We run data halls with blade enclosures whose bays supply 12 V, moving air and network. We need a half-width two-socket blade server for them, so that staff can add or exchange computing power from the cold aisle.

1. Volume: 100,000 a year.
2. Bay: takes a body 203 mm wide and 50 mm high, with 0.5 mm free at each side and above. The midplane's mating face is 601 mm behind the blade's front face. Centres from the blade's middle: power 58 mm left, 4 mm guide pin 28 mm left, signals 10 mm right.
3. Seating: the connectors resist with up to 300 N over the last 4 mm. For drawing in and pushing out, the bay's right wall has a fixed steel strip, 3 mm front to back, its rear edge 5.4 mm behind the seated blade's front face, then an open slot. The hand may need 50 N at most, and a 50 N pull on a stuck blade must break nothing.
4. Contents: two LGA 2011 processors of 95 W, 24 DDR3 modules, two 2.5 inch SAS drives 15 mm high, two SD cards, a network card and a console socket.
5. Cooling: 350 W at most. The enclosure draws 15 l/s front to rear, at up to 35 °C. Processor lids stay below 85 °C.
6. Mass: 7 kg at most, filled.
7. Service: blade, drives and lid come out without tools, drives while running. No catch needs more than 30 N.
8. In use, nothing stands more than 25 mm ahead of the front face.
9. Radio emission: EN 55032 class A.
10. Our 40 x 20 mm label must be readable while the blade runs, without covering air openings.
11. Price: €50 for case, handling parts and drive carriers, without electronics and heat sinks.
12. Maker: a press shop with an electronics line. It has no welding line.

# The design

Sizes are in mm: x to the right, y back from the front face, z up from the underside.

**What the bay and the heat demand**

1. *Force.* A straight pull would need the full 300 N. The hand may give 50 N, so the blade needs a lever of at least 6:1.
2. *Heat.* 350 W in 15 l/s warms the air by 350 / (0.015 x 1.15 x 1005) = 20 K. Current is 350 / 12 = 29 A.

**Fitting 24 memory modules beside two processors**

3. *Processors in line.* Side by side, two 92 wide heat sinks take 184 of the 197 between the walls, which leaves room for one memory slot. In line, each sink has six slots on either side at a pitch of 8, so all 24 fit.
4. *The price of that.* The rear processor gets warmed air. The drives, front processor, half the memory, both core regulators and the storage controller give about 168 W, or 10 K. At 45 °C, its sink must manage (85 - 45) / 95 = 0.42 K/W. That is for mixed air: the baffles' walls lead the front sink's air straight to the rear one, so it may arrive hotter.
5. *Sinks.* Each has a copper base of 92 x 110 x 3.9, which spreads the heat of a small lid, and 41 aluminium fins 28 high; copper fins would add about 0.4 kg per blade. The top is at z 46.7, 1.1 below the cover's label recess. Four springs press each sink with an estimated 200 N. Baffles over the memory keep air from slipping past the fins.
6. *Drives side by side, high up.* Two stacked openings of 17.6 would reach down to z 11.6, into the controls or the lever. Side by side they end at z 29.2, with vents, controls and lever below.

**One lever across the front**

7. *One lever.* A pair of levers would need two hands and two locks. One hardened arm pivots at x 94.5, and its two-pronged claw grasps the bay's strip. The ejecting prong's corner runs at a radius of 10.9. A hand at the inner end of the grip has 118.5, so 300 N needs 300 x 10.9 / 118.5 = 28 N.
8. *Stroke.* The rear prong meets the strip's inner edge, 7.5 from the pivot, and draws the blade in by about 5, which covers the last 4. The arm opens by 75 degrees to a stop post; about 10 degrees further, the front prong would no longer stand out to meet the bay.
9. *Arm material.* With 50 N at the grip's outer end, the 5.7 wide neck of the 2 mm arm sees 50 x 64.5 / (2 x 5.7² / 6) = 300 MPa, and the claw's root about 500 MPa. Soft galvanised sheet can yield below 300 MPa, so the arm is 42CrMo4, hardened after forming.
10. *Lock.* A captive thumbscrew runs into a nut bracket behind the panel. Its knob ends 18.5 ahead of the front.

**A case that opens by hand and leaks little**

11. *Steel.* The tray is 1 mm galvanised steel and weighs about 1.3 kg. At 2 mm the blade would pass 7 kg. Aluminium would save about 0.9 kg that the limit doesn't ask for, at a higher price.
12. *Joints.* Without welding, bridge and rear panel are riveted, and standoffs are clinched. Precoated coil needs no plating afterwards.
13. *Cover.* Flush screws would need a tool. Eight pins run in L-slots: the cover slides back 12, then lifts. Its skirts lie over the tray's stepped walls, so they add no width.
14. *Latch.* A leaf of 0.8 spring steel, 18 wide, holds the cover. Pressed 25 from its root, it drops the 1 mm that frees the catch at about 13 N.
15. *Shielding.* Spring fingers stand 0.85 proud of the body at top and sides, so they bear on the bay across its 0.5 gap. Front vents are hexagons 4.05 across flats at a pitch of 4.88, which leaves a field (4.05 / 4.88)² = 69% open.

**Small things changed or read from the front**

16. *Drive carriers.* Each has a steel pan, a moulded bezel and a lever whose lug holds behind the panel. Even half a turn of wind in the catch's spring gives 30 N·mm, or 6 N at the thumb.
17. *Label.* It sits on a film tag that slides out 17, right of the grip. Under the grip, the 20 deep label would come clear only at 13.5 + 20 = 33.5, past the 25 allowed. Here nothing above it stands further out than the console socket's shell, 3.5 ahead of the front, so the label is clear at 23.5. The film is 0.3 thick, to pass with its label through the 0.7 between tray and arm.

**How each family is made**

- Tray, bridge, rear panel, cover tail, bracket, cages and pans: progressive dies. They ask for one thickness per piece, small bend radii and holes clear of bends.
- Cover: blanked, formed in one die, then pierced.
- Front panel: vents pierced over three stations, then painted with its contact faces masked.
- Arm: formed soft with inner radii of 4, two thicknesses; then hardened, plated and baked.
- Latch and shield strips: stamped from stainless spring strip.
- Pins and pivot: cold-headed. Hairpin springs: bent from wire.
- Grip, bezels, levers, catches, buttons, light guides and baffles: injection moulded. Without draft, buttons and light pipes would drag in the mould, so they taper by 0.4 degrees or more; the carriers' round light rods part along their axes and need none.
- Tag, insulators and name plate: steel-rule die. The control overlay has finer holes and is laser-cut.
- Sink bases: stamped and ground. Fins: stamped, zipped and soldered. Chip sinks: sawn from an extrusion.
- Boards: the main board has 12 layers, with planes for the supply current.

Bought: processors, sockets, memory, drives, regulators, connectors, switches, thumbscrew, screws, rivets and standoffs.

**Order of assembly**

1. Clinch standoffs and stop post into the tray; lay insulator and tag, stake the tag's pins, rivet the rear panel.
2. Populate the board, with back plates, processors and loading frames; screw it down with the nut bracket.
3. Fit sinks, memory, network card, drive cages and baffles.
4. Rivet the bridge and hook in the shield strips.
5. Push in the drive carriers, levers shut.
6. Fit the front panel with its films, then the ejector lever.
7. Rivet latch and tail to the cover, stake its pins, and close it.

**Check against the brief**

| Need | Verdict |
|---|---|
| 1 Volume | Served by dies and moulds; capacity to be tested |
| 2 Bay | Met: 203 x 50 body, sockets end at 601; only claw and spring fingers stand out |
| 3 Hand force | Met before friction: 28 N to push out and about 30 N to draw in. Friction has 50 - 30 = 20 N left and is still to be worked out |
| 3 Stuck blade | Arm met if quenched and tempered to yield at 900 MPa: it sees about 500 MPa. Pivot seat and stop post to be tested: they take about 1,100 N and 920 N in a 1 mm floor. Their tilting must be calculated first. If the floor yields, it must be doubled there, with the arm raised by 1 and the board cut back over the pivot's head to make room |
| 4 Contents | Room met. Working boards missed until the processors' buses and the fast lanes have their paths through the layers |
| 5 Power | Met for the listed parts: 313 W of 350 W. Losses in the memory's and drives' supplies aren't listed and must stay within the other 37 W |
| 5 Lid temperature | To be tested, once the share of air in the sinks' lane is calculated; the rear processor decides |
| 6 Mass | Met: 6.1 kg of 7 kg |
| 7 No tools | Met: thumbscrew, levers and latch work by hand |
| 7 Drives while running | Carriers come out with the blade seated. Live exchange isn't shown: the switching of the drives' supply has to be designed and tested |
| 7 Catches | Met by calculation: about 13 N and 6 N, against 30 N |
| 8 Projection | Met: 18.5, or 22.5 with the thumbscrew undone, and 7.5 + 17 = 24.5 at the tag while the label is read, all under 25 |
| 9 Emission | To be tested |
| 10 Label | Met: the tag shows a field 50 wide and 24.5 - 3.5 = 21 long, below the air openings. A plug in the console socket hides it for as long as it is in |
| 11 Price | Not costed: pieces and assembly must be priced against the €50; served by precoated steel, a single lever and riveted joints |
| 12 No welding | Met |

Weak spots still open: the single claw pulls about 125 off the connectors' middle, which presses the blade sideways with 300 x 125 / 580 = 65 N; the drag of this belongs in the friction sum. The processors' buses and the fast lanes on the boards are still to be routed before release. The model lacks this routing.

design.py (build123d, millimetres) builds the pieces and their assembly, and ends with product, the parts list, where each made piece names the folder of its shop programs. Its other words: bodies: what moves as one, the first standing still; joins: how the copies of a body hold; joints: a tree, each at 0 in the pose drawn; stops: copies that meet at the end of a range; springs: their two ends; order: each copy with the way it comes from, and how far; show: about six seconds of the product at work; part_of: the larger machine; limbs: a latch, tab or flap that bends as part of its piece; yearly: how many are made in a year; spec: the ratings, loads, sizes and flows of such a product; tools: tool points with their payload. Part 1 of 2:

FILE: design.py
"""Half-width two-socket blade server: x across, y from the front face to the midplane, z up from the tray's underside."""
from math import cos, radians, sin, sqrt, tan

from build123d import *


# Case
WIDTH, HEIGHT, LENGTH = 203, 50, 600
T, TRAY_T, BEND_R, JOGGLE = 0.8, 1, 0.8, 30
SIDE, TOP = WIDTH / 2 - T, HEIGHT - T
WALL, WALL_TOP, SKIRT_Z = SIDE - TRAY_T, 47.7, 34.5
PANEL_DEEP, SEAM_Y, CHEEK_Y, TAIL_Y = 9, 35, 55, 521
LIP_X, LIP_Y = (-31, 98), -3
CARD_Y, CARD_LONG, CARD_Z, CARD_RECESS = 73, 25, 11.2, (27.6, 5.4, 0.8, 1)
RECESS, RECESS_Y = (155, 304, 0.6, 4), 301
DISH, DISH_Y, BUTTON_WINDOW = (24, 25, 1, 2), 55, (19.2, 20.6)
RIVET_HOLE, RIVET_HEAD, RIVET_CONE = 2.5, 4.5, 120
SUNK_HOLE, SUNK_HEAD = 4.4, 5.5
CHEEK_RIVETS = [(14, 44.3), (29, 41.5), (46, 25), (29, 7.5)]
PANEL_RIVET = (5.2, 8)
REAR_RIVET, FLOOR_RIVET_X = (LENGTH - 7, 41), (-80, 0, 80)
TAIL_RIVETS = [(x, TAIL_Y - 6) for x in (-78, -26, 26, 78)]
LATCH_RIVETS = [(-7.3, 85), (7.3, 85), (0, 98.5)]
PIN_Y, TAIL_PIN_Y, PIN_Z, COVER_SLIDE = (75, 280, 495), 570, 42, 12
PIN_D, PIN_HEAD, PIN_TAIL, PIN_FLARE = 3, 5, 2.3, 3.6
PIN_UPSET = 0.3
COVER_NECK, TAG_NECK = 1.4, 0.7
DIMPLE = (5, 0.5)
LATCH_T, LATCH_Z, LATCH_ROOT, LATCH_BEND = 0.8, 46.4, 80, 2.4
CATCH_Y, CATCH_HALF = 34, 10
LATCH_SEAT = TOP - DIMPLE[1] - T
FINGER_PITCH, FINGER_T, FINGER_SPAN, FINGER_RISE, STRIP_Y = 4.75, 0.1, 8.4, 1.6, 15.5
TOP_FINGERS, SIDE_FINGERS, SIDE_STRIP_Z = 40, 7, 21.6

# Front
BAY_X, BAY_W, BAY_Z, BAY_H = (-55.5, 58.5), 78, 38, 17.6
MID_X = sum(BAY_X) / 2
HEX_AF, HEX_PITCH, HEX_X, HEX_Z = 4.05, 4.88, -96, 5.6
FACE_SCREW_X, FACE_SCREW_Z = 96.2, 10
TOP_SCREWS = [(MID_X - 11.5, 5.2), (MID_X + 11.5, 5.2)]
BUTTON_X, BUTTON_Z, BUTTON_D, BUTTON_STROKE = (12, 87.5), 12.4, 5, 0.4
LAMP_X, LAMP_Z, LAMP = (22, 28.4), 9.3, (2.4, 3.2)
LAMP_PEG, BUTTON_GAP = (3, 1.4), 0.5
RESET, CONSOLE, CONSOLE_POSTS = (74.4, 10.6), (50.4, 10.2), 29
FILM_T = 0.25
TAG_X, TAG_W, TAG_T, TAG_PIN_Y, TAG_PULL = 42, 50, 0.3, (40, 50), 17

# Ejector
PIVOT, PIVOT_D, PIVOT_HEAD = (94.5, 4), 6, (8, 0.7)
SWING = 75
ARM_T, ARM_Z, ARM_Y, ARM_EDGE, ARM_R, SPINE_Z = 2, 1.7, -6, -2.4, 4, (7.8, 18.2)
THUMB, THUMB_REACH, THUMB_BACK, FERRULE_D = (-6, 12.5), 3.6, 4, 5
BRACKET_X, BRACKET_T, BRACKET_SCREW = (-22, 6), 1, (-6, 14)
GRIP_X, GRIP_Z, GRIP_Y, GRIP_WALL = (-66, -18.5), (3.5, 20), (-4.5, -13.5), 1.6
GRIP_BAND, GRIP_HOOK, GRIP_LEG = 4.5, 3.5, 5.5
CRANK, PEG_X, PEG_D, PEG_HEAD = 60, (-33, -54), 2.4, (4, 0.8)
SPINE_Y = GRIP_Y[1] + GRIP_WALL + ARM_T / 2

# Carriers, about the middle of their bay. The drive has the sizes and bottom holes of SFF-8201.
DRIVE, DRIVE_END = (69.85, 100.45, 15), 114
DRIVE_HOLES = [(x, DRIVE_END - y) for x in (-30.86, 30.86) for y in (14, 90.6)]
CARRIER_W, CARRIER_H, FACE_Y, SHIELD_Y, BEZEL_WALL = 76, 15.4, -3, 10, 1.5
LEVER_AT, LEVER_SWING, CATCH_AT, CATCH_SWING, HINGE_D = (-33, 1.5), 60, (5.5, 5.8), 21, 2
HINGE_HOLE, LEVER_BACK, LUG_Y = HINGE_D - 0.02, 2, T + 0.5
VENT_X, THUMB_DIMPLE, LABEL_RIM, LABEL_DEEP = (14.8, 28.5), 10.4, 0.7, 0.25
ROD_X, ROD_Z, ROD_D, ROD_LONG = 35.9, (-0.2, 5.2), 1.8, 118
BEZEL_SCREW_X = (-21, -5)
WIRE, COIL_R, COIL_TURNS, COIL_PITCH, COIL_LEG, COIL_Z = 0.5, 1.5, 6.5, 0.55, 6, 2.1
CAGE_W, CAGE_TOP, PLANE_Y = 78.2, 9, 117.5
CAGE_FEET = [(x, y) for x in (-30.5, 30.5) for y in (44, 104)]
PLANE_SCREWS = [(-33.5, -14.5), (33.5, -14.5), (0, 3.8)]
SAS, TONGUE_W = (4.8, -4), 20  # SFF-8482 plug, set off toward its power contacts as in SFF-8223

# Boards and cooling
BOARD_Z, BOARD_T, CARD_T = 5, 2, 1.6
BOARD_TOP = BOARD_Z + BOARD_T
BOARD_W, BOARD_Y = 195, (1.2, 597)
CPU_Y, CPU_TOP, PAD_T = (238, 402), 7.7, 0.1
DIMM_AT = [(s * (53.5 + 8 * i), y) for y in CPU_Y for s in (-1, 1) for i in range(6)]
SINK_SCREWS = [(x, y) for x in (-28, 28) for y in (-47, 47)]  # narrow LGA 2011 pattern
FRAME_SCREWS = [(x, y) for x in (-17, 17) for y in (-38, 38)]
BASE, BACK, BACK_T, POST_H = (92, 110, 3.9), (74, 96), 3, 5.5
FIN_T, FIN_PITCH, FIN_COUNT, FIN = 0.3, 2.25, 41, (82, 28)
COIL_OUTER, COIL_WIRE, COIL_FITTED, COIL_FREE = 7.8, 1.1, 10.3, 14.3
CORE_AT = [(0, y - 72) for y in CPU_Y]
CHIP_AT, CHIP_H, CORE_H = {"Chipset": (-60, 530), "Storage controller": (58, 70)}, 2.5, 7
SMALL_SINK, SMALL_FINS, SMALL_FIN_T, SMALL_BASE = (30, 10), 8, 1.2, 2
NET_AT, NET, NET_RISE, STACK_Y = (40, 532), (96, 72), 10, -26
NET_HOLES = [(x, y) for x in (-43, 43) for y in (-31, 31)]
REAR_X, REAR_Y = {"Power socket": -58, "Guide socket": -28, "Signal socket": 10}, (578, 601)
BAFFLE_X, BAFFLE_LONG, BAFFLE_Z, BAFFLE_WALL, BAFFLE_TAB = (48, 97), 300, 46, 1.5, 110
BAFFLE_Y = sum(CPU_Y) / 2
BOARD_SCREWS = [(76, 18), (-91, 140), (91, 140), (0, 132), (-42, BAFFLE_Y), (42, BAFFLE_Y), (-73.5, BAFFLE_Y), (73.5, BAFFLE_Y),
                (-91, 500), (0, 478), (-91, 583), (-40, 568), (91, 583)]
FLASH_X = 19 - SIDE  # a seated SD card ends flush with the wall
EDGE_NETS = ["+12V"] * 5 + ["GND"] * 5 + [None, None, "GND", None, None, "GND", "FAULT", "GND"]
STACK_NETS = ["+12V"] * 5 + ["GND"] * 5 + [None, None, "GND"] * 23 + [None]
FOOT_SCREWS = [(bay + x, y) for bay in BAY_X for x, y in CAGE_FEET]
SPACERS = [(NET_AT[0] + x, NET_AT[1] + y) for x, y in NET_HOLES]
BOARD_HOLES = BOARD_SCREWS + [BRACKET_SCREW] + FOOT_SCREWS + SPACERS
STOP_D = 7.1
STOP_POST = tuple(Vector(PIVOT) + Vector(8.5, 6 + STOP_D / 2).rotate(Axis.Z, SWING))[:2]

CUT, UP = Mode.SUBTRACT, (Align.CENTER, Align.CENTER, Align.MIN)
X, Y, Z = Vector(1, 0, 0), Vector(0, 1, 0), Vector(0, 0, 1)
RUN = 1 / tan(radians(JOGGLE))


def across(y):
    """Sketch plane with x and z."""
    return Plane.XZ.offset(-y)


def facing(point, normal):
    return Plane(point, z_dir=normal).location


def block(x, y, z, mode=Mode.ADD):
    """Box between pairs of limits."""
    with Locations((sum(x) / 2, sum(y) / 2, sum(z) / 2)):
        Box(abs(x[1] - x[0]), abs(y[1] - y[0]), abs(z[1] - z[0]), mode=mode)


def area(x, y, r=0):
    """Rectangle between pairs of limits."""
    with BuildSketch() as sketch:
        with Locations((sum(x) / 2, sum(y) / 2)):
            RectangleRounded(abs(x[1] - x[0]), abs(y[1] - y[0]), r) if r else Rectangle(abs(x[1] - x[0]), abs(y[1] - y[0]))
    return sketch.sketch


def outline(points, r=0):
    """Polygon with rounded corners; a third number is that corner's own radius."""
    with BuildSketch() as sketch:
        Polygon(*[p[:2] for p in points], align=None)
        for p in points:
            if radius := p[2] if len(p) > 2 else r:
                fillet(sketch.vertices().sort_by_distance(p[:2])[0], radius)
    return sketch.sketch


def mirrored(points):
    return points + [(-p[0], *p[1:]) for p in reversed(points)]


def bent(line, t=T, r=BEND_R):
    """Section of sheet along its middle line."""
    with BuildSketch() as sketch:
        with BuildLine():
            FilletPolyline(*line, radius=r + t / 2)
        trace(line_width=t)
    return sketch.sketch


def emboss(plane, length, width, height, r, t):
    """Flat top and walls of 45 degrees, rising from the face at the plane."""
    for sink, mode in ((0, Mode.ADD), (t, CUT)):
        with BuildSketch(plane.offset(-sink)) as root:
            RectangleRounded(length + 2 * height, width + 2 * height, r + height)
        extrude(root.sketch, height, taper=45, mode=mode)


def drill(places, d, depth):
    with Locations(*places):
        Cylinder(d / 2, 2 * depth, mode=CUT)


def countersink(places, t, hole=RIVET_HOLE, head=RIVET_HEAD, cone=RIVET_CONE):
    with Locations(*places):
        CounterSinkHole(hole / 2, head / 2, t, cone)


def collar(places):
    """Drawn collar, tapped M3, standing on the face."""
    with Locations(*places):
        Cylinder((3 + T) / 2, 1, align=UP)
    drill(places, 3, 1)


def turned(profile):
    with BuildSketch(Plane.XZ) as sketch:
        Polygon(*profile, align=None)
    revolve(sketch.sketch, Axis.Z)


def drafted(shape, down, up, mode=Mode.ADD):
    """Drawn both ways from the parting, the plane of the shape."""
    extrude(shape, up, dir=Z, taper=0.6, mode=mode)
    extrude(shape, down, dir=-Z, taper=0.6, mode=mode)


def fingers(count, every=1):
    return [(i - (count - 1) / 2) * FINGER_PITCH for i in range(0, count, every)]


def make_tray():
    mid, low, inner = TRAY_T / 2, SKIRT_Z - T, SIDE - T
    with BuildPart() as tray:
        wall = [(WALL - mid, WALL_TOP), (WALL - mid, low), (SIDE - mid, low - TRAY_T * RUN), (SIDE - mid, mid)]
        extrude(across(CHEEK_Y + 1.5) * bent(mirrored(wall), TRAY_T), LENGTH - CHEEK_Y - 1.5, dir=Y)
        extrude(across(PANEL_DEEP) * bent(mirrored([(inner - mid, WALL_TOP), (inner - mid, mid)]), TRAY_T), CHEEK_Y - PANEL_DEEP - 0.5, dir=Y)
        block((-SIDE, SIDE), (0, 22), (0, 40.5), CUT)
        block((-SIDE, SIDE), (SEAM_Y - 1, CHEEK_Y), (low, TOP), CUT)
        edge = inner - 2.5
        block((-edge, edge), (10, CHEEK_Y + 2), (0, TRAY_T))
        extrude(outline([(-edge, T), (LIP_X[0], T), (LIP_X[0], LIP_Y, 1), (LIP_X[1], LIP_Y, 1), (LIP_X[1], T), (inner - 0.5, T), (inner - 0.5, 12), (edge, 12), (-edge, 12)]), TRAY_T, dir=Z)
        # Two slots for flash cards
        emboss(Plane((TRAY_T - SIDE, CARD_Y, CARD_Z), Y, X), *CARD_RECESS, TRAY_T)
        for z in ((0, 5.5), (CARD_Z - 1.3, CARD_Z + 1.3)):
            block((-SIDE, 3.5 - SIDE), (CARD_Y - CARD_LONG / 2, CARD_Y + CARD_LONG / 2), z, CUT)
        # L-slots for the cover's pins and notches for the baffles
        half = PIN_D / 2 + 0.2
        for y in (*PIN_Y, TAIL_PIN_Y):
            back = y + COVER_SLIDE + PIN_D / 2
            slot = [(y - PIN_D / 2, PIN_Z - half), (back, PIN_Z - half), (back, TOP), (back - 3.6, TOP), (back - 3.6, PIN_Z + half), (y - PIN_D / 2, PIN_Z + half)]
            extrude(Plane.YZ * outline(slot, 0.6), SIDE, both=True, mode=CUT)
        for y in (BAFFLE_Y - BAFFLE_TAB, BAFFLE_Y + BAFFLE_TAB):
            block((-SIDE, SIDE), (y - 6.3, y + 6.3), (BAFFLE_Z, TOP), CUT)
        drill([facing((0, y, z), X) for y, z in CHEEK_RIVETS], RIVET_HOLE, SIDE)
        countersink([facing((s * WALL, *REAR_RIVET), s * X) for s in (-1, 1)] + [facing((x, REAR_RIVET[0], 0), -Z) for x in FLOOR_RIVET_X], TRAY_T)
        countersink([facing((TAG_X, y, 0), -Z) for y in TAG_PIN_Y], TRAY_T, PIN_TAIL, PIN_FLARE, 90)
        countersink([facing(PIVOT, -Z)], TRAY_T, SUNK_HOLE, SUNK_HEAD, 90)
        drill(BOARD_HOLES, 4.2, TRAY_T)
        drill([STOP_POST], STOP_D, TRAY_T)
    return tray.part


def make_front_bridge():
    top, leg = TOP - T / 2, SIDE - T / 2
    with BuildPart() as bridge:
        extrude(across(0) * bent(mirrored([(leg, 0), (leg, top)])), CHEEK_Y, dir=Y)
        profile = [(3.2, 0.6, 0.5), (37, 0.6, 0.5), (37, 4.2, 1), (CHEEK_Y, 4.2, 1), (CHEEK_Y, SKIRT_Z - 0.4, 1), (SEAM_Y - 0.3, SKIRT_Z - 0.4, 0.5), (SEAM_Y - 0.3, 46.5), (SEAM_Y - 3, 46.5),
                   (SEAM_Y - 3, HEIGHT), (1.7, HEIGHT), (1.7, 16.5), (3.2, 16.5)]
        extrude(Plane.YZ * outline(profile), SIDE, both=True, mode=Mode.INTERSECT)
        block((SIDE - 2, SIDE), (0, 20), (0, BOARD_Z), CUT)
        for s in (-1, 1):
            # Ear for the panel's screw; ledge under the cover's front edge
            extrude(Plane.XY.offset(FACE_SCREW_Z - 4.5) * bent([(s * leg, 4), (s * leg, 1.5 * T), (s * 92, 1.5 * T)]), 9, dir=Z)
            ledge = [(30, top), (SEAM_Y - 1.6, top), (SEAM_Y - 1.6 + T * RUN, top - T), (SEAM_Y + 5, top - T)]
            extrude(Plane.YZ.offset(s * 16) * bent(ledge), 80, dir=s * X)
        block((-14, 14), (30, SEAM_Y - 0.3), (TOP - T, TOP))
        block((-CATCH_HALF - 1.5, CATCH_HALF + 1.5), (SEAM_Y - 4, SEAM_Y), (TOP - T, TOP), CUT)
        extrude(Plane.YZ * bent([(30, top), (CATCH_Y + T / 2, top), (CATCH_Y + T / 2, LATCH_Z - 0.6)]), CATCH_HALF, both=True)  # the latch's catch
        collar([facing((s * FACE_SCREW_X, 2 * T, FACE_SCREW_Z), Y) for s in (-1, 1)] + [facing((x, y, TOP - T), -Z) for x, y in TOP_SCREWS])
        countersink([facing((s * SIDE, y, z), s * X) for s in (-1, 1) for y, z in CHEEK_RIVETS], T)
        drill([facing((0, *PANEL_RIVET), X)], RIVET_HOLE, SIDE)
        # Slots for the shield strips' hooks, with room outside for the fingers to spread
        for y in (STRIP_Y - FINGER_SPAN / 2 - 0.25, STRIP_Y + FINGER_SPAN / 2 + 0.25):
            with Locations(*[(x, y, top) for x in fingers(TOP_FINGERS, 3)]):
                Box(3.4, 1.2, T, mode=CUT)
            with Locations(*[(0, y, SIDE_STRIP_Z + z) for z in fingers(SIDE_FINGERS, 3)]):
                Box(WIDTH, 1.2, 3.4, mode=CUT)
    return bridge.part


def make_strip(count):
    foot, arch = -T - FINGER_T / 2, FINGER_SPAN / 2
    with BuildPart() as strip:
        line = mirrored([(arch - 1, foot), (arch, foot), (arch, 0.7), (1.4, FINGER_RISE)])
        extrude(Plane.YZ * bent(line, FINGER_T, 0.4), count * FINGER_PITCH / 2, both=True)
        with BuildSketch(across(0)):
            add(area((-WIDTH, WIDTH), (-2, 0.1)))
            with Locations(*[(x, 0) for x in fingers(count, 3)]):
                Rectangle(3, 4, mode=CUT)
        extrude(amount=FINGER_SPAN, both=True, mode=CUT)
        with Locations(*[(x, y, 0) for x in fingers(count - 1) for y in (-3.6, 3.6)]):
            Box(0.4, 5.6, 4, mode=CUT)
    return strip.part


def vent_field():
    row, left, right = HEX_PITCH * sqrt(3) / 2, BAY_X[0] + BAY_W / 2 + 1.7, BAY_X[1] - BAY_W / 2 - 1.7
    rows = [(1, 13), (1, 17), (1, 17), (0, 40), (0, 40), (1, 39), (16, 24), (16, 24), (16, 24)]
    with BuildSketch() as vents:
        with Locations(*[(HEX_X + (i + k % 2 / 2) * HEX_PITCH, HEX_Z + k * row) for k, span in enumerate(rows) for i in range(*span)]):
            RegularPolygon(HEX_AF / 2, 6, major_radius=False, rotation=30)
        add(outline([(-SIDE, 0), (SIDE, 0), (SIDE, 26.6), (right, 26.6), (right, 40.8), (left, 40.8), (left, 26.6), (-SIDE, 26.6)]), mode=Mode.INTERSECT)
    return Sketch([f for f in vents.faces() if min(tuple(f.bounding_box().size)[:2]) > 1.2 and f.area > 3])


def control_holes():
    with BuildSketch() as holes:
        with Locations(*[(x, BUTTON_Z) for x in BUTTON_X]):
            Circle(BUTTON_D / 2 + 0.3)
        with Locations(*[(x, LAMP_Z) for x in LAMP_X]):
            Rectangle(*LAMP)
        with Locations(RESET):
            Circle(1)
    return holes.sketch


def console_shell(grow=0):
    return outline(mirrored([(10.6 + grow, -2.7 - grow), (11.8 + grow, 2.7 + grow)]), 1 + grow)


def make_front_panel():
    half, lintel = WIDTH / 2, (BAY_X[0] - BAY_W / 2 + 1, BAY_X[1] + BAY_W / 2 - 1)
    with BuildPart() as panel:
        extrude(bent(mirrored([(half - T / 2, PANEL_DEEP), (half - T / 2, T / 2)])), HEIGHT, dir=Z)
        block(lintel, (0, T), (45, HEIGHT), CUT)
        extrude(Plane.YZ.offset(lintel[0]) * bent([(T / 2, 40), (T / 2, HEIGHT - T / 2), (PANEL_DEEP, HEIGHT - T / 2)]), lintel[1] - lintel[0], dir=X)
        block((0.5 - SIDE, SIDE - 0.5), (2.6, PANEL_DEEP), (TOP, HEIGHT))
        block((LIP_X[0] - 0.5, half), (0, PANEL_DEEP), (0, BOARD_Z), CUT)
        with BuildSketch(across(0)):
            add(control_holes())
            with Locations(*[(x, BAY_Z) for x in BAY_X]):
                Rectangle(BAY_W, BAY_H)
            with Locations(CONSOLE):
                add(console_shell(0.3))
                with GridLocations(CONSOLE_POSTS, 0, 2, 1):
                    Circle(1.4)
            with Locations(THUMB):
                Circle(2.1)
        extrude(amount=T, dir=Y, mode=CUT)
        # Reliefs at the bays' corners
        with Locations(*[(x + s * (BAY_W - 1) / 2, 0, HEIGHT) for x in BAY_X for s in (-1, 1)]):
            Box(1, 5.2, 8, mode=CUT)
        countersink([facing((s * FACE_SCREW_X, 0, FACE_SCREW_Z), -Y) for s in (-1, 1)] + [facing((x, y, HEIGHT), Z) for x, y in TOP_SCREWS], T, SUNK_HOLE, SUNK_HEAD, 90)
        countersink([facing((s * half, *PANEL_RIVET), s * X) for s in (-1, 1)], T)
        extrude(across(0) * vent_field(), T, dir=Y, mode=CUT)
    return panel.part


def make_name_plate():
    with BuildPart() as plate:
        extrude(area((-17, 17), (0, 5.6), 0.6), FILM_T)
    return plate.part


def make_overlay():
    with BuildPart() as overlay:
        with BuildSketch():
            add(area((6.5, 93), (BOARD_Z + 0.1, 15.2), 0.6))
            add(control_holes(), mode=CUT)
            for x in BUTTON_X:
                add(area((x - 2.2, x + 2.2), (BUTTON_Z, 20)), mode=CUT)
            with Locations(CONSOLE):
                Rectangle(35.6, 6.4, mode=CUT)
        extrude(amount=FILM_T)
    return overlay.part


def make_tag():
    half, pin = TAG_W / 2, TAG_PIN_Y
    with BuildPart() as tag:
        with BuildSketch():
            end = pin[1] + TAG_PULL + 7
            add(outline([(-half, -7.5), (half, -7.5), (half, 24), (9, 30), (9, end), (-9, end), (-9, 30), (-half, 24)], 1.5))
            with Locations((0, (sum(pin) + TAG_PULL) / 2)):
                RectangleRounded(PIN_D + 0.4, pin[1] - pin[0] + TAG_PULL + PIN_D, 1.5, mode=CUT)
        extrude(amount=TAG_T)
    return tag.part


def make_rear_panel():
    edge, face = WALL - TRAY_T - T / 2, LENGTH - T / 2
    with BuildPart() as panel:
        extrude(Plane.XY.offset(36) * bent(mirrored([(edge, LENGTH - 12), (edge, face)])), 10, dir=Z)
        extrude(Plane.YZ * bent([(LENGTH - 12, TRAY_T + T / 2), (face, TRAY_T + T / 2), (face, TOP - 0.3)]), edge - 2.5, both=True)
        drill([facing((0, *REAR_RIVET), X)], RIVET_HOLE, SIDE)
        drill([(x, REAR_RIVET[0], TRAY_T) for x in FLOOR_RIVET_X], RIVET_HOLE, T)
        with BuildSketch(across(LENGTH)):
            add(area((REAR_X["Power socket"] - 19, REAR_X["Signal socket"] + 27), (BOARD_TOP - 1, 22), 1))
            for x, z, columns, rows in ((0, 35.5, 31, 4), (65, 14.7, 9, 3), (-86, 14.7, 2, 3)):
                with Locations((x, z)), GridLocations(5.9, 5.9, columns, rows):
                    Rectangle(5, 5)
        extrude(amount=T, dir=-Y, mode=CUT)
    return panel.part


def cover_pads(skin):
    """Label recess, latch dish and rivet dimples, as the die forms them (skin 0) and as they stand out below (skin T)."""
    with BuildPart() as pads:
        for (length, width, deep, r), y in ((RECESS, RECESS_Y), (DISH, DISH_Y)):
            grow = deep + skin * tan(radians(22.5))
            with BuildSketch(Plane((0, y, TOP - skin), X, -Z)):
                RectangleRounded(length + 2 * grow, width + 2 * grow, r + grow)
            extrude(amount=deep, taper=45)
        r = DIMPLE[0] / 2 + skin * tan(radians(22.5))
        with Locations(*[facing((x, y, TOP - skin), -Z) for x, y in LATCH_RIVETS + TAIL_RIVETS]):
            Cone(r + DIMPLE[1], r, DIMPLE[1], align=UP)
    return pads.part

def make_cover():
    with BuildPart() as cover:
        extrude(across(SEAM_Y) * bent(mirrored([(SIDE - T / 2, SKIRT_Z), (SIDE - T / 2, TOP - T / 2)])), TAIL_Y - SEAM_Y, dir=Y)
        add(cover_pads(T))
        add(cover_pads(0), mode=CUT)
        with BuildSketch(Plane((0, DISH_Y, TOP))):
            RectangleRounded(*BUTTON_WINDOW, 1)
        extrude(amount=-3, mode=CUT)
        drill([(x, y, TOP) for x, y in LATCH_RIVETS + TAIL_RIVETS], RIVET_HOLE, 2)
        drill([facing((0, y, PIN_Z), X) for y in PIN_Y], PIN_TAIL, SIDE)
    return cover.part


def make_cover_tail():
    top, tongue, front = HEIGHT - T / 2, TOP - DIMPLE[1] - 1.5 * T, TAIL_Y + 0.4
    with BuildPart() as tail:
        extrude(across(front) * bent(mirrored([(SIDE - T / 2, SKIRT_Z), (SIDE - T / 2, top)])), LENGTH - front, dir=Y)
        block((-97, 97), (TAIL_Y, TAIL_Y + 5), (TOP, HEIGHT), CUT)
        extrude(Plane.YZ * bent([(TAIL_Y - 12, tongue), (front - 0.8, tongue), (front - 0.8 + (top - tongue) * RUN, top), (TAIL_Y + 8, top)]), 96, both=True)
        drill([(x, y, tongue) for x, y in TAIL_RIVETS], RIVET_HOLE, T)
        drill([facing((0, TAIL_PIN_Y, PIN_Z), X)], PIN_TAIL, SIDE)
    return tail.part


def make_latch():
    root, crown = LATCH_SEAT - LATCH_T / 2, TOP - LATCH_T / 2
    rise, foot, nose = crown - LATCH_Z, 9.8, CATCH_HALF + 4
    with BuildPart() as latch:
        line = [(104, root), (LATCH_ROOT - 2, root), (LATCH_ROOT - 2 - (root - LATCH_Z) * RUN, LATCH_Z), (DISH_Y + foot, LATCH_Z), (DISH_Y + foot - rise, crown),
                (DISH_Y - foot + rise, crown), (DISH_Y - foot, LATCH_Z), (CATCH_Y - 3.5, LATCH_Z), (CATCH_Y - 7.5, LATCH_Z - 4 / RUN)]
        extrude(Plane.YZ * bent(line, LATCH_T, 4 * LATCH_T), nose, both=True)
        plan = [(nose, 0), (nose, CATCH_Y + 6), (9, CATCH_Y + 8), (9, LATCH_ROOT - 0.5), (12, LATCH_ROOT + 1), (12, 104, 3)]
        extrude(outline(mirrored(plan)), HEIGHT, dir=Z, mode=Mode.INTERSECT)
        extrude(area((-CATCH_HALF - 0.5, CATCH_HALF + 0.5), (CATCH_Y - 0.4, CATCH_Y + 2.5), 0.5), HEIGHT, mode=CUT)
        drill([(x, y, root) for x, y in LATCH_RIVETS], RIVET_HOLE, T)
    return latch.part


def spool_profile(neck, tail):
    return [(0, neck + 0.8), (PIN_HEAD / 2 - 0.3, neck + 0.8), (PIN_HEAD / 2, neck + 0.5), (PIN_HEAD / 2, neck), (PIN_D / 2, neck), (PIN_D / 2, 0), (PIN_TAIL / 2, 0), *tail]


def make_cover_pin():
    with BuildPart() as pin:
        turned(spool_profile(COVER_NECK, [(PIN_TAIL / 2, -T), (PIN_FLARE / 2, -T), (PIN_FLARE / 2, -T - PIN_UPSET), (0, -T - PIN_UPSET)]))
    return pin.part


def make_tag_pin():
    with BuildPart() as pin:
        turned(spool_profile(TAG_NECK, [(PIN_TAIL / 2, (PIN_FLARE - PIN_TAIL) / 2 - TRAY_T), (PIN_FLARE / 2, -TRAY_T), (0, -TRAY_T)]))
    return pin.part


def pivot_profile():
    neck, (head, high) = ARM_Z + ARM_T + 0.05, PIVOT_HEAD
    return [(1.5, neck + high), (head / 2 - 0.3, neck + high), (head / 2, neck + high - 0.3), (head / 2, neck), (PIVOT_D / 2, neck), (PIVOT_D / 2, TRAY_T), (1.5, TRAY_T)]


def make_pivot():
    with BuildPart() as pivot:
        turned(pivot_profile())
    return pivot.part


def make_arm():
    px, py = PIVOT
    left, right, root, (low, high) = -14, 2, 0.5, SPINE_Z
    with BuildPart() as arm:
        # The claw's front prong ejects, its rear prong draws in
        claw = [(px + 10.3, ARM_EDGE, 1), (px + 10.3, py - 3.5, 1), (px + 5.5, py - 2, 1.8), (px + 5.5, py + 1, 1.8), (px + 10, py + 2, 1), (px + 10, py + 6, 1), (px - 6, py + 6, 3)]
        plan = [(left, root), (right + 2.5, root, 1), (right + 2.5, ARM_EDGE), *claw, (px - 12, py + 3, 3), (left, py + 2, 2)]
        extrude(Plane.XY.offset(ARM_Z) * outline(plan), ARM_T, dir=Z)
        mid = ARM_Y + ARM_T / 2
        extrude(Plane.YZ.offset(left) * bent([(root, ARM_Z + ARM_T / 2), (mid, ARM_Z + ARM_T / 2), (mid, 9)], ARM_T, ARM_R), right - left, dir=X)
        extrude(across(ARM_Y) * outline([(left, low), (right, low), (right, high, 3), (left, high)]), ARM_T, dir=Y)
        # Cranked spine of the grip
        knee = GRIP_X[1] - 3.2
        spine = [(left, mid), (knee, mid), (knee - (mid - SPINE_Y) / tan(radians(CRANK)), SPINE_Y), (PEG_X[1] - 5, SPINE_Y)]
        extrude(Plane.XY.offset(low) * bent(spine, ARM_T, ARM_R), high - low, dir=Z)
        drill([(px, py, ARM_Z)], PIVOT_D + 0.2, ARM_T)
        drill([facing((THUMB[0], mid, THUMB[1]), Y)], FERRULE_D + 0.1, ARM_T)
        drill([facing((x, SPINE_Y, THUMB[1]), Y) for x in PEG_X], PEG_D + 0.1, ARM_T)
    return arm.part


def make_bracket():
    face, foot = T + BRACKET_T / 2, BOARD_TOP + BRACKET_T / 2
    with BuildPart() as bracket:
        extrude(Plane.YZ.offset(BRACKET_X[0]) * bent([(face, 18), (face, foot), (BRACKET_SCREW[1] + 5, foot)], BRACKET_T), BRACKET_X[1] - BRACKET_X[0], dir=X)
        drill([facing((THUMB[0], face, THUMB[1]), Y)], 4.2, BRACKET_T)
        drill([(*BRACKET_SCREW, foot)], 3.6, BRACKET_T)
    return bracket.part


def grip_body(inset):
    (left, right), (low, high), (back, front) = GRIP_X, GRIP_Z, GRIP_Y
    with BuildPart() as body:
        extrude(across(back) * area((left + inset, right - inset), (low + inset, high - inset)), back - front - inset, dir=-Y, taper=1)
        for end, r in ((0, 6), (-1, 4)):
            fillet(body.edges().group_by(Axis.Y)[0].sort_by(Axis.X)[end], r - inset)
    return body.part


def finger_room():
    with BuildPart() as room:
        extrude(area((GRIP_X[0] + GRIP_HOOK, GRIP_X[1] - GRIP_LEG), (GRIP_Y[1] + GRIP_BAND, 10), 1.5), HEIGHT, both=True)
    return room.part


def make_grip(head=PEG_HEAD):
    right, high, (back, front), w = GRIP_X[1], GRIP_Z[1], GRIP_Y, GRIP_WALL
    with BuildPart() as grip:
        add(grip_body(0))
        extrude(across(back) * outline([(right - 1, 5.8), (3.6, 5.8), (3.6, high, 4.6), (right - 1, high)]), back - ARM_Y + w, dir=-Y, taper=1)
        add(finger_room(), mode=CUT)
        # Open back, seat of the arm's upright, and two pegs that are staked behind it
        add(grip_body(w), mode=CUT)
        seat = [(-15, back), (-15, ARM_Y), (right - 0.4, ARM_Y), (right - w - 1, ARM_Y - 2), (right - w - 1, back)]
        extrude(Plane.XY.offset(7) * outline(seat), high - w - 7, dir=Z, mode=CUT)
        extrude(across(back) * outline([(-16, 5), (2.2, 5), (2.2, high - w, 3), (-16, high - w)]), back - ARM_Y, dir=-Y, mode=CUT)
        for y, (d, length) in ((front + w, (PEG_D, ARM_T)), (front + w + ARM_T, head)):
            with Locations(*[facing((x, y, THUMB[1]), Y) for x in PEG_X]):
                Cylinder(d / 2, length, align=UP)
        drill([facing((THUMB[0], ARM_Y, THUMB[1]), Y)], 9, w)
        extrude(across(front) * area((-57.5, -42), (5, 18.6), 0.8), 0.3, dir=Y, mode=CUT)
    return grip.part


def make_button():
    with BuildPart() as button:
        r, flange = BUTTON_D / 2, -T - BUTTON_GAP
        turned([(0, 1.5), (r - 0.8, 1.7), (r - 0.3, 1.7), (r - 0.03, 1.3), (r, flange), (r + 1, flange), (r + 0.98, flange - 1), (r, flange - 1), (r - 0.02, -3.5), (1.248, -3.5), (1.23, -1), (0, -1)])
    return button.part


def make_light_pipe():
    low = LAMP_Z + 0.2 - LAMP[1] / 2
    parting = Plane.XY.offset(low)
    with BuildPart() as pipe:
        extrude(parting * area((0.2 - LAMP[0] / 2, LAMP[0] / 2 - 0.2), (-0.3, 1.7)), LAMP[1] - 0.4, dir=Z, taper=0.6)
        # Its peg in the board and its nose in the panel shut it in
        drafted(parting * area((-1.5, 1.5), (T + 0.3, 4.4)), low - BOARD_TOP, LAMP_Z + 2 - low)
        with Locations((0, LAMP_PEG[0], BOARD_Z + 0.2)):
            Cone(LAMP_PEG[1] / 2 - 0.02, LAMP_PEG[1] / 2, BOARD_T, align=UP)
    return pipe.part


def make_cage():
    wall, roof, floor = CAGE_W / 2 - T / 2, CAGE_TOP - T / 2, BOARD_TOP - BAY_Z + T / 2
    shelf, hem, back = -DRIVE[2] / 2 - 1.5 * T - 0.05, -19, PLANE_Y - T / 2
    with BuildPart() as cage:
        extrude(across(4) * bent(mirrored([(wall, hem), (wall, roof)])), PLANE_Y - 7, dir=Y)
        extrude(Plane.YZ * bent([(110, roof), (back, roof), (back, 0)]), 6, both=True)
        block((-CAGE_W, -30), (0, 11), (-4, 2.6), CUT)
        for s in (-1, 1):
            extrude(Plane.XY.offset(hem) * bent([(s * wall, 110), (s * wall, back), (s * 29, back)]), 9, dir=Z)
            for y in (16, 66):
                block((s * 30, s * CAGE_W), (y - 1.2, y + 41.2), (shelf - 2, shelf + 5.2), CUT)
                extrude(across(y) * bent([(s * wall, shelf - 3), (s * wall, shelf), (s * 34, shelf)]), 40, dir=Y)
        for x, y in CAGE_FEET:
            s = x / abs(x)
            extrude(across(y - 7) * bent([(s * wall, hem), (s * wall, floor), (x - s * 4.5, floor)]), 14, dir=Y)
        drill([(x, y, floor) for x, y in CAGE_FEET], 3.6, T)
        # Room for the blind ends of the bridge's rivets
        block((wall - 2.2, CAGE_W), (0, CHEEK_RIVETS[0][0] + 2.5), (4.4, CAGE_TOP), CUT)
        drill([facing((wall, y, z - BAY_Z), X) for y, z in CHEEK_RIVETS[1:3]], 3.6, T)
        drill([(x, y, roof) for x, y in CAGE_FEET], 8, T)
        for y in (30, 72):
            extrude(Plane.XY.offset(roof) * area((-20, 20), (y, y + 30), 3), T, both=True, mode=CUT)
        collar([facing((x, PLANE_Y - T, z), -Y) for x, z in PLANE_SCREWS])
    return cage.part


def make_pan():
    half, floor, top = CARRIER_W / 2, -DRIVE[2] / 2 - T / 2, CARRIER_H / 2
    with BuildPart() as pan:
        extrude(across(SHIELD_Y + 3) * bent(mirrored([(half - T / 2, top), (half - T / 2, floor)])), DRIVE_END - SHIELD_Y - 9, dir=Y)
        extrude(Plane.YZ * bent([(20, floor), (SHIELD_Y + T / 2, floor), (SHIELD_Y + T / 2, 0)]), half - 2.6, both=True)
        extrude(across(SHIELD_Y) * area((-half, half), (-5, top), 0.5), T, dir=Y)
        with BuildSketch(across(SHIELD_Y)):
            with Locations(*[(17 + (i + k % 2 / 2) * 4.4, 0.8 + k * 3.8) for k in (-1, 0, 1) for i in range(3)]):
                RegularPolygon(1.7, 6, major_radius=False, rotation=30)
            with Locations(*[(ROD_X, z) for z in ROD_Z]):
                Circle(ROD_D / 2 + 0.2)
            with Locations(*[(x, 0) for x in BEZEL_SCREW_X]):
                Circle(1.25)
        extrude(amount=T, dir=Y, mode=CUT)
        for y in (32, 66):
            extrude(area((-22, 22), (y, y + 26), 3), -DRIVE[2], mode=CUT)
        countersink([facing((x, y, floor - T / 2), -Z) for x, y in DRIVE_HOLES], T, SUNK_HOLE, SUNK_HEAD, 90)
    return pan.part


def make_bezel():
    half, top, w, (px, py) = CARRIER_W / 2, CARRIER_H / 2, BEZEL_WALL, LEVER_AT
    floor, deep, lip = SHIELD_Y - w, SHIELD_Y - FACE_Y, FACE_Y + 1.7
    with BuildPart() as bezel:
        extrude(across(SHIELD_Y) * area((-half, half), (-top, top), 0.6), deep, dir=-Y, taper=0.6)
        extrude(across(floor) * area((-WIDTH, VENT_X[1]), (w - top, top - w)), deep, dir=-Y, taper=-0.6, mode=CUT)
        plan = [(px - 2.4, SHIELD_Y), (px - 2.3, lip, 2.2), (6.9, lip), (7, 3), (17.8, 3), (17.9, lip), (VENT_X[1], lip), (VENT_X[1] + 0.8, FACE_Y), (half, FACE_Y), (half, SHIELD_Y)]
        extrude(outline(plan), top, both=True, mode=Mode.INTERSECT)
        for x in ((-half, px + 1.5), VENT_X):
            block(x, (floor - 1, SHIELD_Y), (w - top, top - w), CUT)
        extrude(across(FACE_Y) * area((VENT_X[1] + 0.8 + LABEL_RIM, half - LABEL_RIM), (LABEL_RIM - top, top - LABEL_RIM), 0.4), LABEL_DEEP, dir=Y, mode=CUT)
        # Core behind the lamps, bosses, the lever's stop and seats for the springs' legs
        core = [(VENT_X[1] + w, w - top), (half - w, w - top), (half - w, ROD_Z[0] - 2), (ROD_X - 2, ROD_Z[0] - 2), (ROD_X - 2, top - w), (VENT_X[1] + w, top - w)]
        extrude(across(SHIELD_Y) * outline(core, 0.5), deep - w, dir=-Y, taper=0.6, mode=CUT)
        for x in BEZEL_SCREW_X:
            with Locations(facing((x, floor, 0), -Y)):
                Cone(2.3, 2.2, 6, align=UP)
        seats = [(x + COIL_LEG - 0.6, y + COIL_R + WIRE / 2) for x, y in (LEVER_AT, CATCH_AT)]
        for x, y in (*seats, (-12, LEVER_BACK)):
            extrude(across(floor) * area((x - 0.7, x + 0.7), (1 - top, top - 1)), floor - y, dir=-Y, taper=0.6)
        with Locations(*[facing((x, SHIELD_Y, 0), -Y) for x in BEZEL_SCREW_X]):
            Cone(0.92, 0.85, 6.5, align=UP, mode=CUT)
        with Locations(*[facing((ROD_X, SHIELD_Y, z), -Y) for z in ROD_Z]):
            Cone(ROD_D / 2 + 0.2, ROD_D / 2 + 0.1, deep - 3, align=UP, mode=CUT)
        drill([facing((ROD_X, FACE_Y, z), Y) for z in ROD_Z], ROD_D + 0.2, 3)
        block((ROD_X - 0.75, ROD_X + 0.75), (SHIELD_Y - 1.9, SHIELD_Y), ROD_Z, CUT)  # seat of the light rods' web
        drill([LEVER_AT, CATCH_AT], HINGE_HOLE, top)
    return bezel.part


def make_lever():
    (px, py), back, half = LEVER_AT, FACE_Y + BEZEL_WALL, CARRIER_H / 2 - 0.2
    heel = (SHIELD_Y - py - 8 * sin(radians(LEVER_SWING))) / cos(radians(LEVER_SWING))
    with BuildPart() as lever:
        drafted(outline([(-37.6, -1.9), (-33, FACE_Y), (7, FACE_Y), (7, back), (-36, back), (-36.2, -0.9), (-37.6, -0.9)]), half, half)
        # Hub with its lug, spine, pad for the spring, and tongue
        drafted(outline([(-36.5, -2), (px + 2.7, -2), (px + 2.7, py + 2.7, 2.5), (px - 3, py + 2.7), (px - 8, py + heel), (px - 8, LUG_Y), (-36.5, LUG_Y)]), 3.5, COIL_Z - 0.4)
        drafted(area((px, 2), (-2, LEVER_BACK)), 1.5, 1.5)
        drafted(area((px + COIL_LEG - 1.4, px + COIL_LEG), (-2, py - COIL_R - WIRE / 2)), 3.5, 6)
        drafted(outline([(1.5, -2), (3, -2), (3, 0.85), (6.2, 0.85), (6.2, 1.3), (5, 2.35), (1.5, 2.35)]), 3.5, COIL_Z - 0.4)
        with Locations((px, py, -3.5)):
            Cylinder(2.2, 2.5, align=(Align.CENTER, Align.CENTER, Align.MAX))
        extrude(across(FACE_Y) * area((px, 7 - LABEL_RIM), (LABEL_RIM - half, half - LABEL_RIM), 0.4), LABEL_DEEP, dir=Y, mode=CUT)
        drill([LEVER_AT], HINGE_D + 0.2, half)
    return lever.part


def make_catch():
    (px, py), half = CATCH_AT, CARRIER_H / 2 - 0.2
    room, flank = SHIELD_Y - BEZEL_WALL - py, 9.6
    heel = (room - (flank - px) * sin(radians(CATCH_SWING))) / cos(radians(CATCH_SWING))
    with BuildPart() as catch:
        drafted(outline([(7.5, FACE_Y), (13, FACE_Y), (13.5, FACE_Y - 0.6), (14.5, FACE_Y - 0.6), (14.5, -1.2), (7.5, -1.2)]), half, half)
        # Hook, hub and the two heels that stop it
        body = [(flank, -2), (flank, py + heel), (px + 1, py + 2.2), (px - 4.5, py + room), (px - 4.5, py + 1), (px - 2, py - 2.3), (7.6, py - 2.9), (7.6, 0.5), (5, 0.5), (5, 0), (6, -1), (7.6, -1.3)]
        drafted(outline(body), 3.5, COIL_Z - 0.4)
        drafted(area((px + COIL_LEG - 2.6, px + COIL_LEG), (py - 3.2, py - COIL_R - WIRE / 2)), 3.5, 6)
        with Locations((px, py, -3.5)):
            Cylinder(2.1, 2.5, align=(Align.CENTER, Align.CENTER, Align.MAX))
        with Locations((THUMB_DIMPLE, FACE_Y - 5.5, 0)):
            Sphere(6, mode=CUT)
        drill([CATCH_AT], HINGE_D + 0.2, half)
    return catch.part


def make_hairpin():
    # The turns are drawn as one tube
    high = COIL_TURNS * COIL_PITCH
    with BuildPart() as spring:
        with Locations((0, 0, -WIRE / 2)):
            Cylinder(COIL_R + WIRE / 2, high + WIRE, align=UP)
        drill([(0, 0)], 2 * COIL_R - WIRE, 2 * high)
        with Locations(facing((0, COIL_R, 0), X), facing((0, -COIL_R, high), X)):
            Cylinder(WIRE / 2 - 0.02, COIL_LEG, align=UP)
    return spring.part


def make_light_rods():
    with BuildPart() as rods:
        with Locations(*[facing((0, FACE_Y + 0.5, z), Y) for z in ROD_Z]):
            Cylinder(ROD_D / 2, ROD_LONG, align=UP)
        block((-0.55, 0.55), (SHIELD_Y - 1.7, SHIELD_Y - 0.2), ROD_Z)  # shut in between bezel and pan
    return rods.part


def make_rod(d, length):
    with BuildPart() as rod:
        Cylinder(d / 2, length, align=UP)
    return rod.part


def make_tube(outer, inner, length):
    with BuildPart() as tube:
        Cylinder(outer / 2, length, align=UP)
        Hole(inner / 2)
    return tube.part


def make_main_board():
    with BuildPart() as board:
        # Its front edge backs the panel; the steps leave room behind the rivets
        edge, (front, rear) = BOARD_W / 2, BOARD_Y
        extrude(outline(mirrored([(edge - 6, front), (edge - 6, 9), (edge - 3, 9), (edge - 3, 33), (edge, 33), (edge, rear)]), 1), BOARD_T, dir=Z)
        drill([(x, LAMP_PEG[0]) for x in LAMP_X], LAMP_PEG[1] + 0.2, BOARD_T)
        drill(BOARD_HOLES + [(x, cpu + y) for cpu in CPU_Y for x, y in FRAME_SCREWS], 3.6, BOARD_T)
    return board.part


def plane_outline():
    return mirrored([(TONGUE_W / 2, -27, 0), (TONGUE_W / 2, -19.5, 1), (38, -19.5, 1), (38, 8.2, 1)])


def make_backplane():
    with BuildPart() as board:
        extrude(outline(plane_outline()), CARD_T, dir=Z)
        drill(PLANE_SCREWS, 3.4, CARD_T)
    return board.part


def make_network_card():
    with BuildPart() as board:
        extrude(area((-NET[0] / 2, NET[0] / 2), (-NET[1] / 2, NET[1] / 2), 1), CARD_T)
        drill(NET_HOLES, 3.4, CARD_T)
    return board.part


def make_insulator():
    with BuildPart() as film:
        extrude(area((-97, 97), (112, 580), 3), FILM_T)
        drill([p for p in BOARD_HOLES if 112 < p[1] < 580], 5, 1)
    return film.part


def make_back_plate(t=BACK_T, hole=3, grow=0):
    with BuildPart() as plate:
        with BuildSketch():
            RectangleRounded(BACK[0] + grow, BACK[1] + grow, 5)
            RectangleRounded(26 - grow, 30 - grow, 3, mode=CUT)
        extrude(amount=t)
        drill(FRAME_SCREWS, hole, t)
    return plate.part


def make_plate_insulator():
    return make_back_plate(FILM_T, 3.6, 2)


def make_sink_base(t=BASE[2]):
    with BuildPart() as base:
        with BuildSketch():
            RectangleRounded(BASE[0], BASE[1], 4)
        extrude(amount=t)
        drill(SINK_SCREWS, 5.5, t)
    return base.part


def make_fins():
    with BuildPart() as fins:
        Box(*FIN, (FIN_COUNT - 1) * FIN_PITCH + FIN_T, align=(Align.CENTER, Align.MIN, Align.MIN))
        with Locations(*[(0, FIN_T, FIN_T + i * FIN_PITCH) for i in range(FIN_COUNT - 1)]):
            Box(FIN[0], FIN[1] - 2 * FIN_T, FIN_PITCH - FIN_T, align=(Align.CENTER, Align.MIN, Align.MIN), mode=CUT)
    return fins.part


def comb():
    side, high = SMALL_SINK
    pitch, points = (side - SMALL_FIN_T) / (SMALL_FINS - 1), []
    for i in range(SMALL_FINS):
        x = i * pitch - side / 2
        points += [(x, SMALL_BASE), (x, high), (x + SMALL_FIN_T, high), (x + SMALL_FIN_T, SMALL_BASE)]
    return [(-side / 2, 0), *points[1:-1], (side / 2, 0)]


def make_chip_sink():
    with BuildPart() as sink:
        extrude(across(0) * outline(comb()), SMALL_SINK[0] / 2, both=True)
    return sink.part

def make_baffle():
    (inner, outer), half, w = BAFFLE_X, BAFFLE_LONG / 2, BAFFLE_WALL
    roof = Plane.XY.offset(BAFFLE_Z + w)
    with BuildPart() as baffle:
        extrude(roof * area(BAFFLE_X, (-half, half)), 7, dir=-Z, taper=0.6)
        extrude(roof * area((inner, inner + w + 0.4), (-half, half)), BAFFLE_Z + w - BOARD_TOP, dir=-Z, taper=0.6)
        ribs = (w / 2 - half, CPU_Y[0] - BAFFLE_Y, 0, CPU_Y[1] - BAFFLE_Y, half - w / 2)
        for a, b in zip(ribs, ribs[1:]):
            extrude(Plane.XY.offset(BAFFLE_Z) * area((inner + w + 0.4, outer - w), (a + w / 2, b - w / 2), 1), 6, dir=-Z, taper=-0.6, mode=CUT)
        for y in (-BAFFLE_TAB, BAFFLE_TAB):
            block((outer - 1, WALL - 0.3), (y - 6, y + 6), (BAFFLE_Z, BAFFLE_Z + w))
    return baffle.part


# Bought parts, drawn to their outlines

def cross(size, depth, z):
    with Locations((0, 0, z)):
        for turn in (0, 90):
            Box(size, size / 4.5, 2 * depth, rotation=(0, 0, turn), mode=CUT)


def make_pan_screw(d, length, head, high):
    with BuildPart() as screw:
        turned([(0, high), (head * 0.3, high), (head / 2, high * 0.45), (head / 2, 0), (d / 2, 0), (d / 2, 0.4 - length), (d / 2 - 0.4, -length), (0, -length)])
        cross(d, high * 0.7, high)
    return screw.part


def make_sunk_screw():
    with BuildPart() as screw:
        turned([(0, 0), (SUNK_HEAD / 2, 0), (SUNK_HOLE / 2, (SUNK_HOLE - SUNK_HEAD) / 2), (1.5, (SUNK_HOLE - SUNK_HEAD) / 2), (1.5, -3.6), (1.1, -4), (0, -4)])
        cross(2.7, 1, 0)
    return screw.part


def make_rivet(grip, flat=0):
    r = RIVET_HOLE / 2
    under = [(RIVET_HEAD / 2, -flat), (r, -flat)] if flat else [(r, (r - RIVET_HEAD / 2) / tan(radians(RIVET_CONE / 2)))]
    grip += flat
    with BuildPart() as rivet:
        turned([(0.7, 0), (RIVET_HEAD / 2, 0), *under, (r, -grip), (1.8, -grip), (1.8, -grip - 0.6), (r, -grip - 1), (0, -grip - 1), (0, -0.6), (0.7, -0.6)])
    return rivet.part


def make_ferrule():
    # The spring inside and the screw's retaining shoulder are left out
    with BuildPart() as ferrule:
        back, r = -ARM_Y - ARM_T, FERRULE_D / 2
        turned([(1.9, 0), (r, 0), (r, back - 0.7), (3.1, back - 0.7), (3.1, back), (r, back), (r, -ARM_Y), (4.25, -ARM_Y), (4.25, 13.5), (1.9, 13.5)])
    return ferrule.part


def make_thumbscrew():
    with BuildPart() as screw:
        turned([(0, 18.5), (5.2, 18.5), (5.8, 17.9), (5.8, 9), (4.4, 9), (4.4, 13.5), (1.5, 13.5), (1.5, 0.3 - THUMB_REACH), (1.2, -THUMB_REACH), (0, -THUMB_REACH)])
        with Locations((0, 0, 14.5)), PolarLocations(5.9, 32):
            Box(0.6, 0.6, 9, rotation=(0, 0, 45), mode=CUT)
        with Locations((0, 0, 18.2)):
            add(make_tube(7.6, 7, 1), mode=CUT)
        cross(4.4, 2, 18.5)
    return screw.part


def make_clinch_nut():
    with BuildPart() as nut:
        turned([(1.5, -0.9), (2.1, -0.9), (2.1, 0), (3.15, 0), (3.15, 1.5), (1.5, 1.5)])
    return nut.part


def make_nut():
    with BuildPart() as nut:
        with BuildSketch():
            RegularPolygon(2.75, 6, major_radius=False)
        extrude(amount=2.4)
        Hole(1.5)
    return nut.part


def make_clip():
    with BuildPart() as clip:
        add(make_tube(9, 4, 0.7))
        block((0, 5), (-1.7, 1.7), (0, 1), CUT)
    return clip.part


def make_blocks(*boxes):
    with BuildPart() as part:
        for box in boxes:
            block(*box)
    return part.part


def make_slab(width, length, height):
    with BuildPart() as slab:
        Box(width, length, height, align=UP)
    return slab.part


def make_switch():
    with BuildPart() as switch:
        block((-3.5, 3.5), (4.5, 11), (BOARD_TOP, BUTTON_Z + 3.5))
        drill([facing((0, 4.5, BUTTON_Z), Y)], 2.6, 3 + BUTTON_STROKE)
    return switch.part


def make_console():
    x, z = 0, CONSOLE[1]
    with BuildPart() as socket:
        block((-17.5, 17.5), (T, 2.2), (z - 3.2, z + 3.2))
        block((-17.5, 17.5), (2.2, 12), (BOARD_TOP, z + 3.2))
        extrude(Plane((x, T, z), X, -Y) * console_shell(), 4.3, dir=-Y)
        extrude(Plane((x, 0, z), X, -Y) * console_shell(-0.5), 4, dir=-Y, mode=CUT)
        block((-9.6, 9.6), (-3.1, 0), (z - 1.5, z + 1.5))
        block((-8.8, 8.8), (-3.1, 0), (z - 0.7, z + 0.7), CUT)
        drill([facing((s * CONSOLE_POSTS / 2, T, z), Y) for s in (-1, 1)], 2.5, 5)
    return socket.part


def make_post():
    with BuildPart() as post:
        turned([(0, 1), (0.8, 1), (0.8, 3), (1.7, 3), (2.1, 2.6), (2.1, 0), (1.25, 0), (1.25, -4.5), (0, -4.5)])
        block((-3, 3), (-0.3, 0.3), (2.2, 3), CUT)
    return post.part


def make_drive():
    w, long, high = DRIVE
    with BuildPart() as drive:
        block((-w / 2, w / 2), (DRIVE_END - long, DRIVE_END), (-high / 2, high / 2))
        block((SAS[0] - 23, SAS[0] + 23), (DRIVE_END - 5.5, DRIVE_END), (-high / 2, SAS[1] + 3.6), CUT)
        block((SAS[0] - 16.7, SAS[0] + 16.7), (DRIVE_END - 5.5, DRIVE_END - 0.3), (SAS[1] - 0.6, SAS[1] + 0.6))
        drill([(x, y, -high / 2) for x, y in DRIVE_HOLES], 3, 4)
    return drive.part


def make_drive_socket():
    x, z, mouth = *SAS, DRIVE_END - 5
    with BuildPart() as socket:
        block((x - 21, x + 21), (mouth, PLANE_Y), (z - 2.6, z + 2.6))
        block((x - 16.8, x + 16.8), (mouth, DRIVE_END - 0.3), (z - 0.65, z + 0.65), CUT)
        extrude(across(mouth) * area((x - 18.1, x + 18.1), (z - 1.95, z + 1.95)), 1.3, dir=Y, taper=45, mode=CUT)
    return socket.part


def make_loading_frame():
    # Frame, hinged load plate and both levers are drawn shut, as one solid
    with BuildPart() as frame:
        extrude(area((-34, 34), (-53, 53), 3), 1.5)
        block((-29, 29), (-32, 32), (0, CPU_TOP - 0.6))
        block((-27.5, 27.5), (-30.5, 30.5), (0, CPU_TOP - 1.8), CUT)
        block((-18.3, 18.3), (-21.3, 21.3), (0, CPU_TOP), CUT)
        with Locations(*SINK_SCREWS):
            Cylinder(3.5, POST_H, align=UP)
        drill(SINK_SCREWS, 4, POST_H)
        drill(FRAME_SCREWS, 3.4, 1.5)
        for s in (-1, 1):
            block((s * 31, s * 33), (-36, 36), (1.5, 3.5))
    return frame.part


def make_sink_screw():
    neck = CPU_TOP + PAD_T + BASE[2] + COIL_FITTED - POST_H
    with BuildPart() as screw:
        turned([(0, neck + 3), (3.6, neck + 3), (4.2, neck + 2.4), (4.2, neck), (2.5, neck), (2.5, 1.95), (2, 1.95), (2, 1.2), (2.5, 1.2), (2.5, 0), (2, 0), (2, -4.1), (1.6, -4.5), (0, -4.5)])
        cross(4, 2, neck + 3)
    return screw.part


def make_spacer():
    with BuildPart() as spacer:
        with BuildSketch():
            RegularPolygon(2.5, 6, major_radius=False)
        extrude(amount=NET_RISE)
        with Locations((0, 0, -6)):
            Cylinder(1.5, 6, align=UP)
        drill([(0, 0, NET_RISE)], 3, 6)
    return spacer.part


def make_card_socket(high, slot):
    """For an SD card of 32 x 24 x 2.1."""
    return make_blocks(((-14, 14), (-14, 14), (0, high)), ((-14, 13), (-12.1, 12.1), (slot - 1.15, slot + 1.15), CUT))


def make_guide_socket():
    with BuildPart() as socket:
        block((-4.5, 4.5), REAR_Y, (0, 13))
        with Locations(facing((0, REAR_Y[1], 7), Y)):
            CounterSinkHole(2.1, 3.8, 20, 90)
    return socket.part


def copies(name, first, last=None):
    return [f"{name}-{i}" for i in (range(first, last + 1) if last else range(1, first + 1))]


def thread(male, d, start, end, pitch=0.5):
    return {"male": male, "d": d, "pitch": pitch, "from": list(start), "to": list(end)}


def put(names, way, travel):
    return {"put": [names] if isinstance(names, str) else names, "from": list(way), "travel": travel}


if __name__ == "__main__":
    sides = (-1, 1)
    bays = [Location((x, 0, BAY_Z)) for x in BAY_X]
    cpus = [Location((0, y, BOARD_TOP)) for y in CPU_Y]
    sink_z, plate_z = CPU_TOP + PAD_T, -BOARD_T - FILM_T - BACK_T
    net = Location((*NET_AT, BOARD_TOP + NET_RISE))
    chip_tops = [(*p, BOARD_TOP + CORE_H) for p in CORE_AT] + [(*p, BOARD_TOP + CHIP_H) for p in CHIP_AT.values()] + [(*NET_AT, BOARD_TOP + NET_RISE + CARD_T + CHIP_H)]
    rear = (REAR_Y[1] - 8, REAR_Y[1])

    side_strip, cover_pin, tag_pin, button, light_pipe = make_strip(SIDE_FINGERS), make_cover_pin(), make_tag_pin(), make_button(), make_light_pipe()
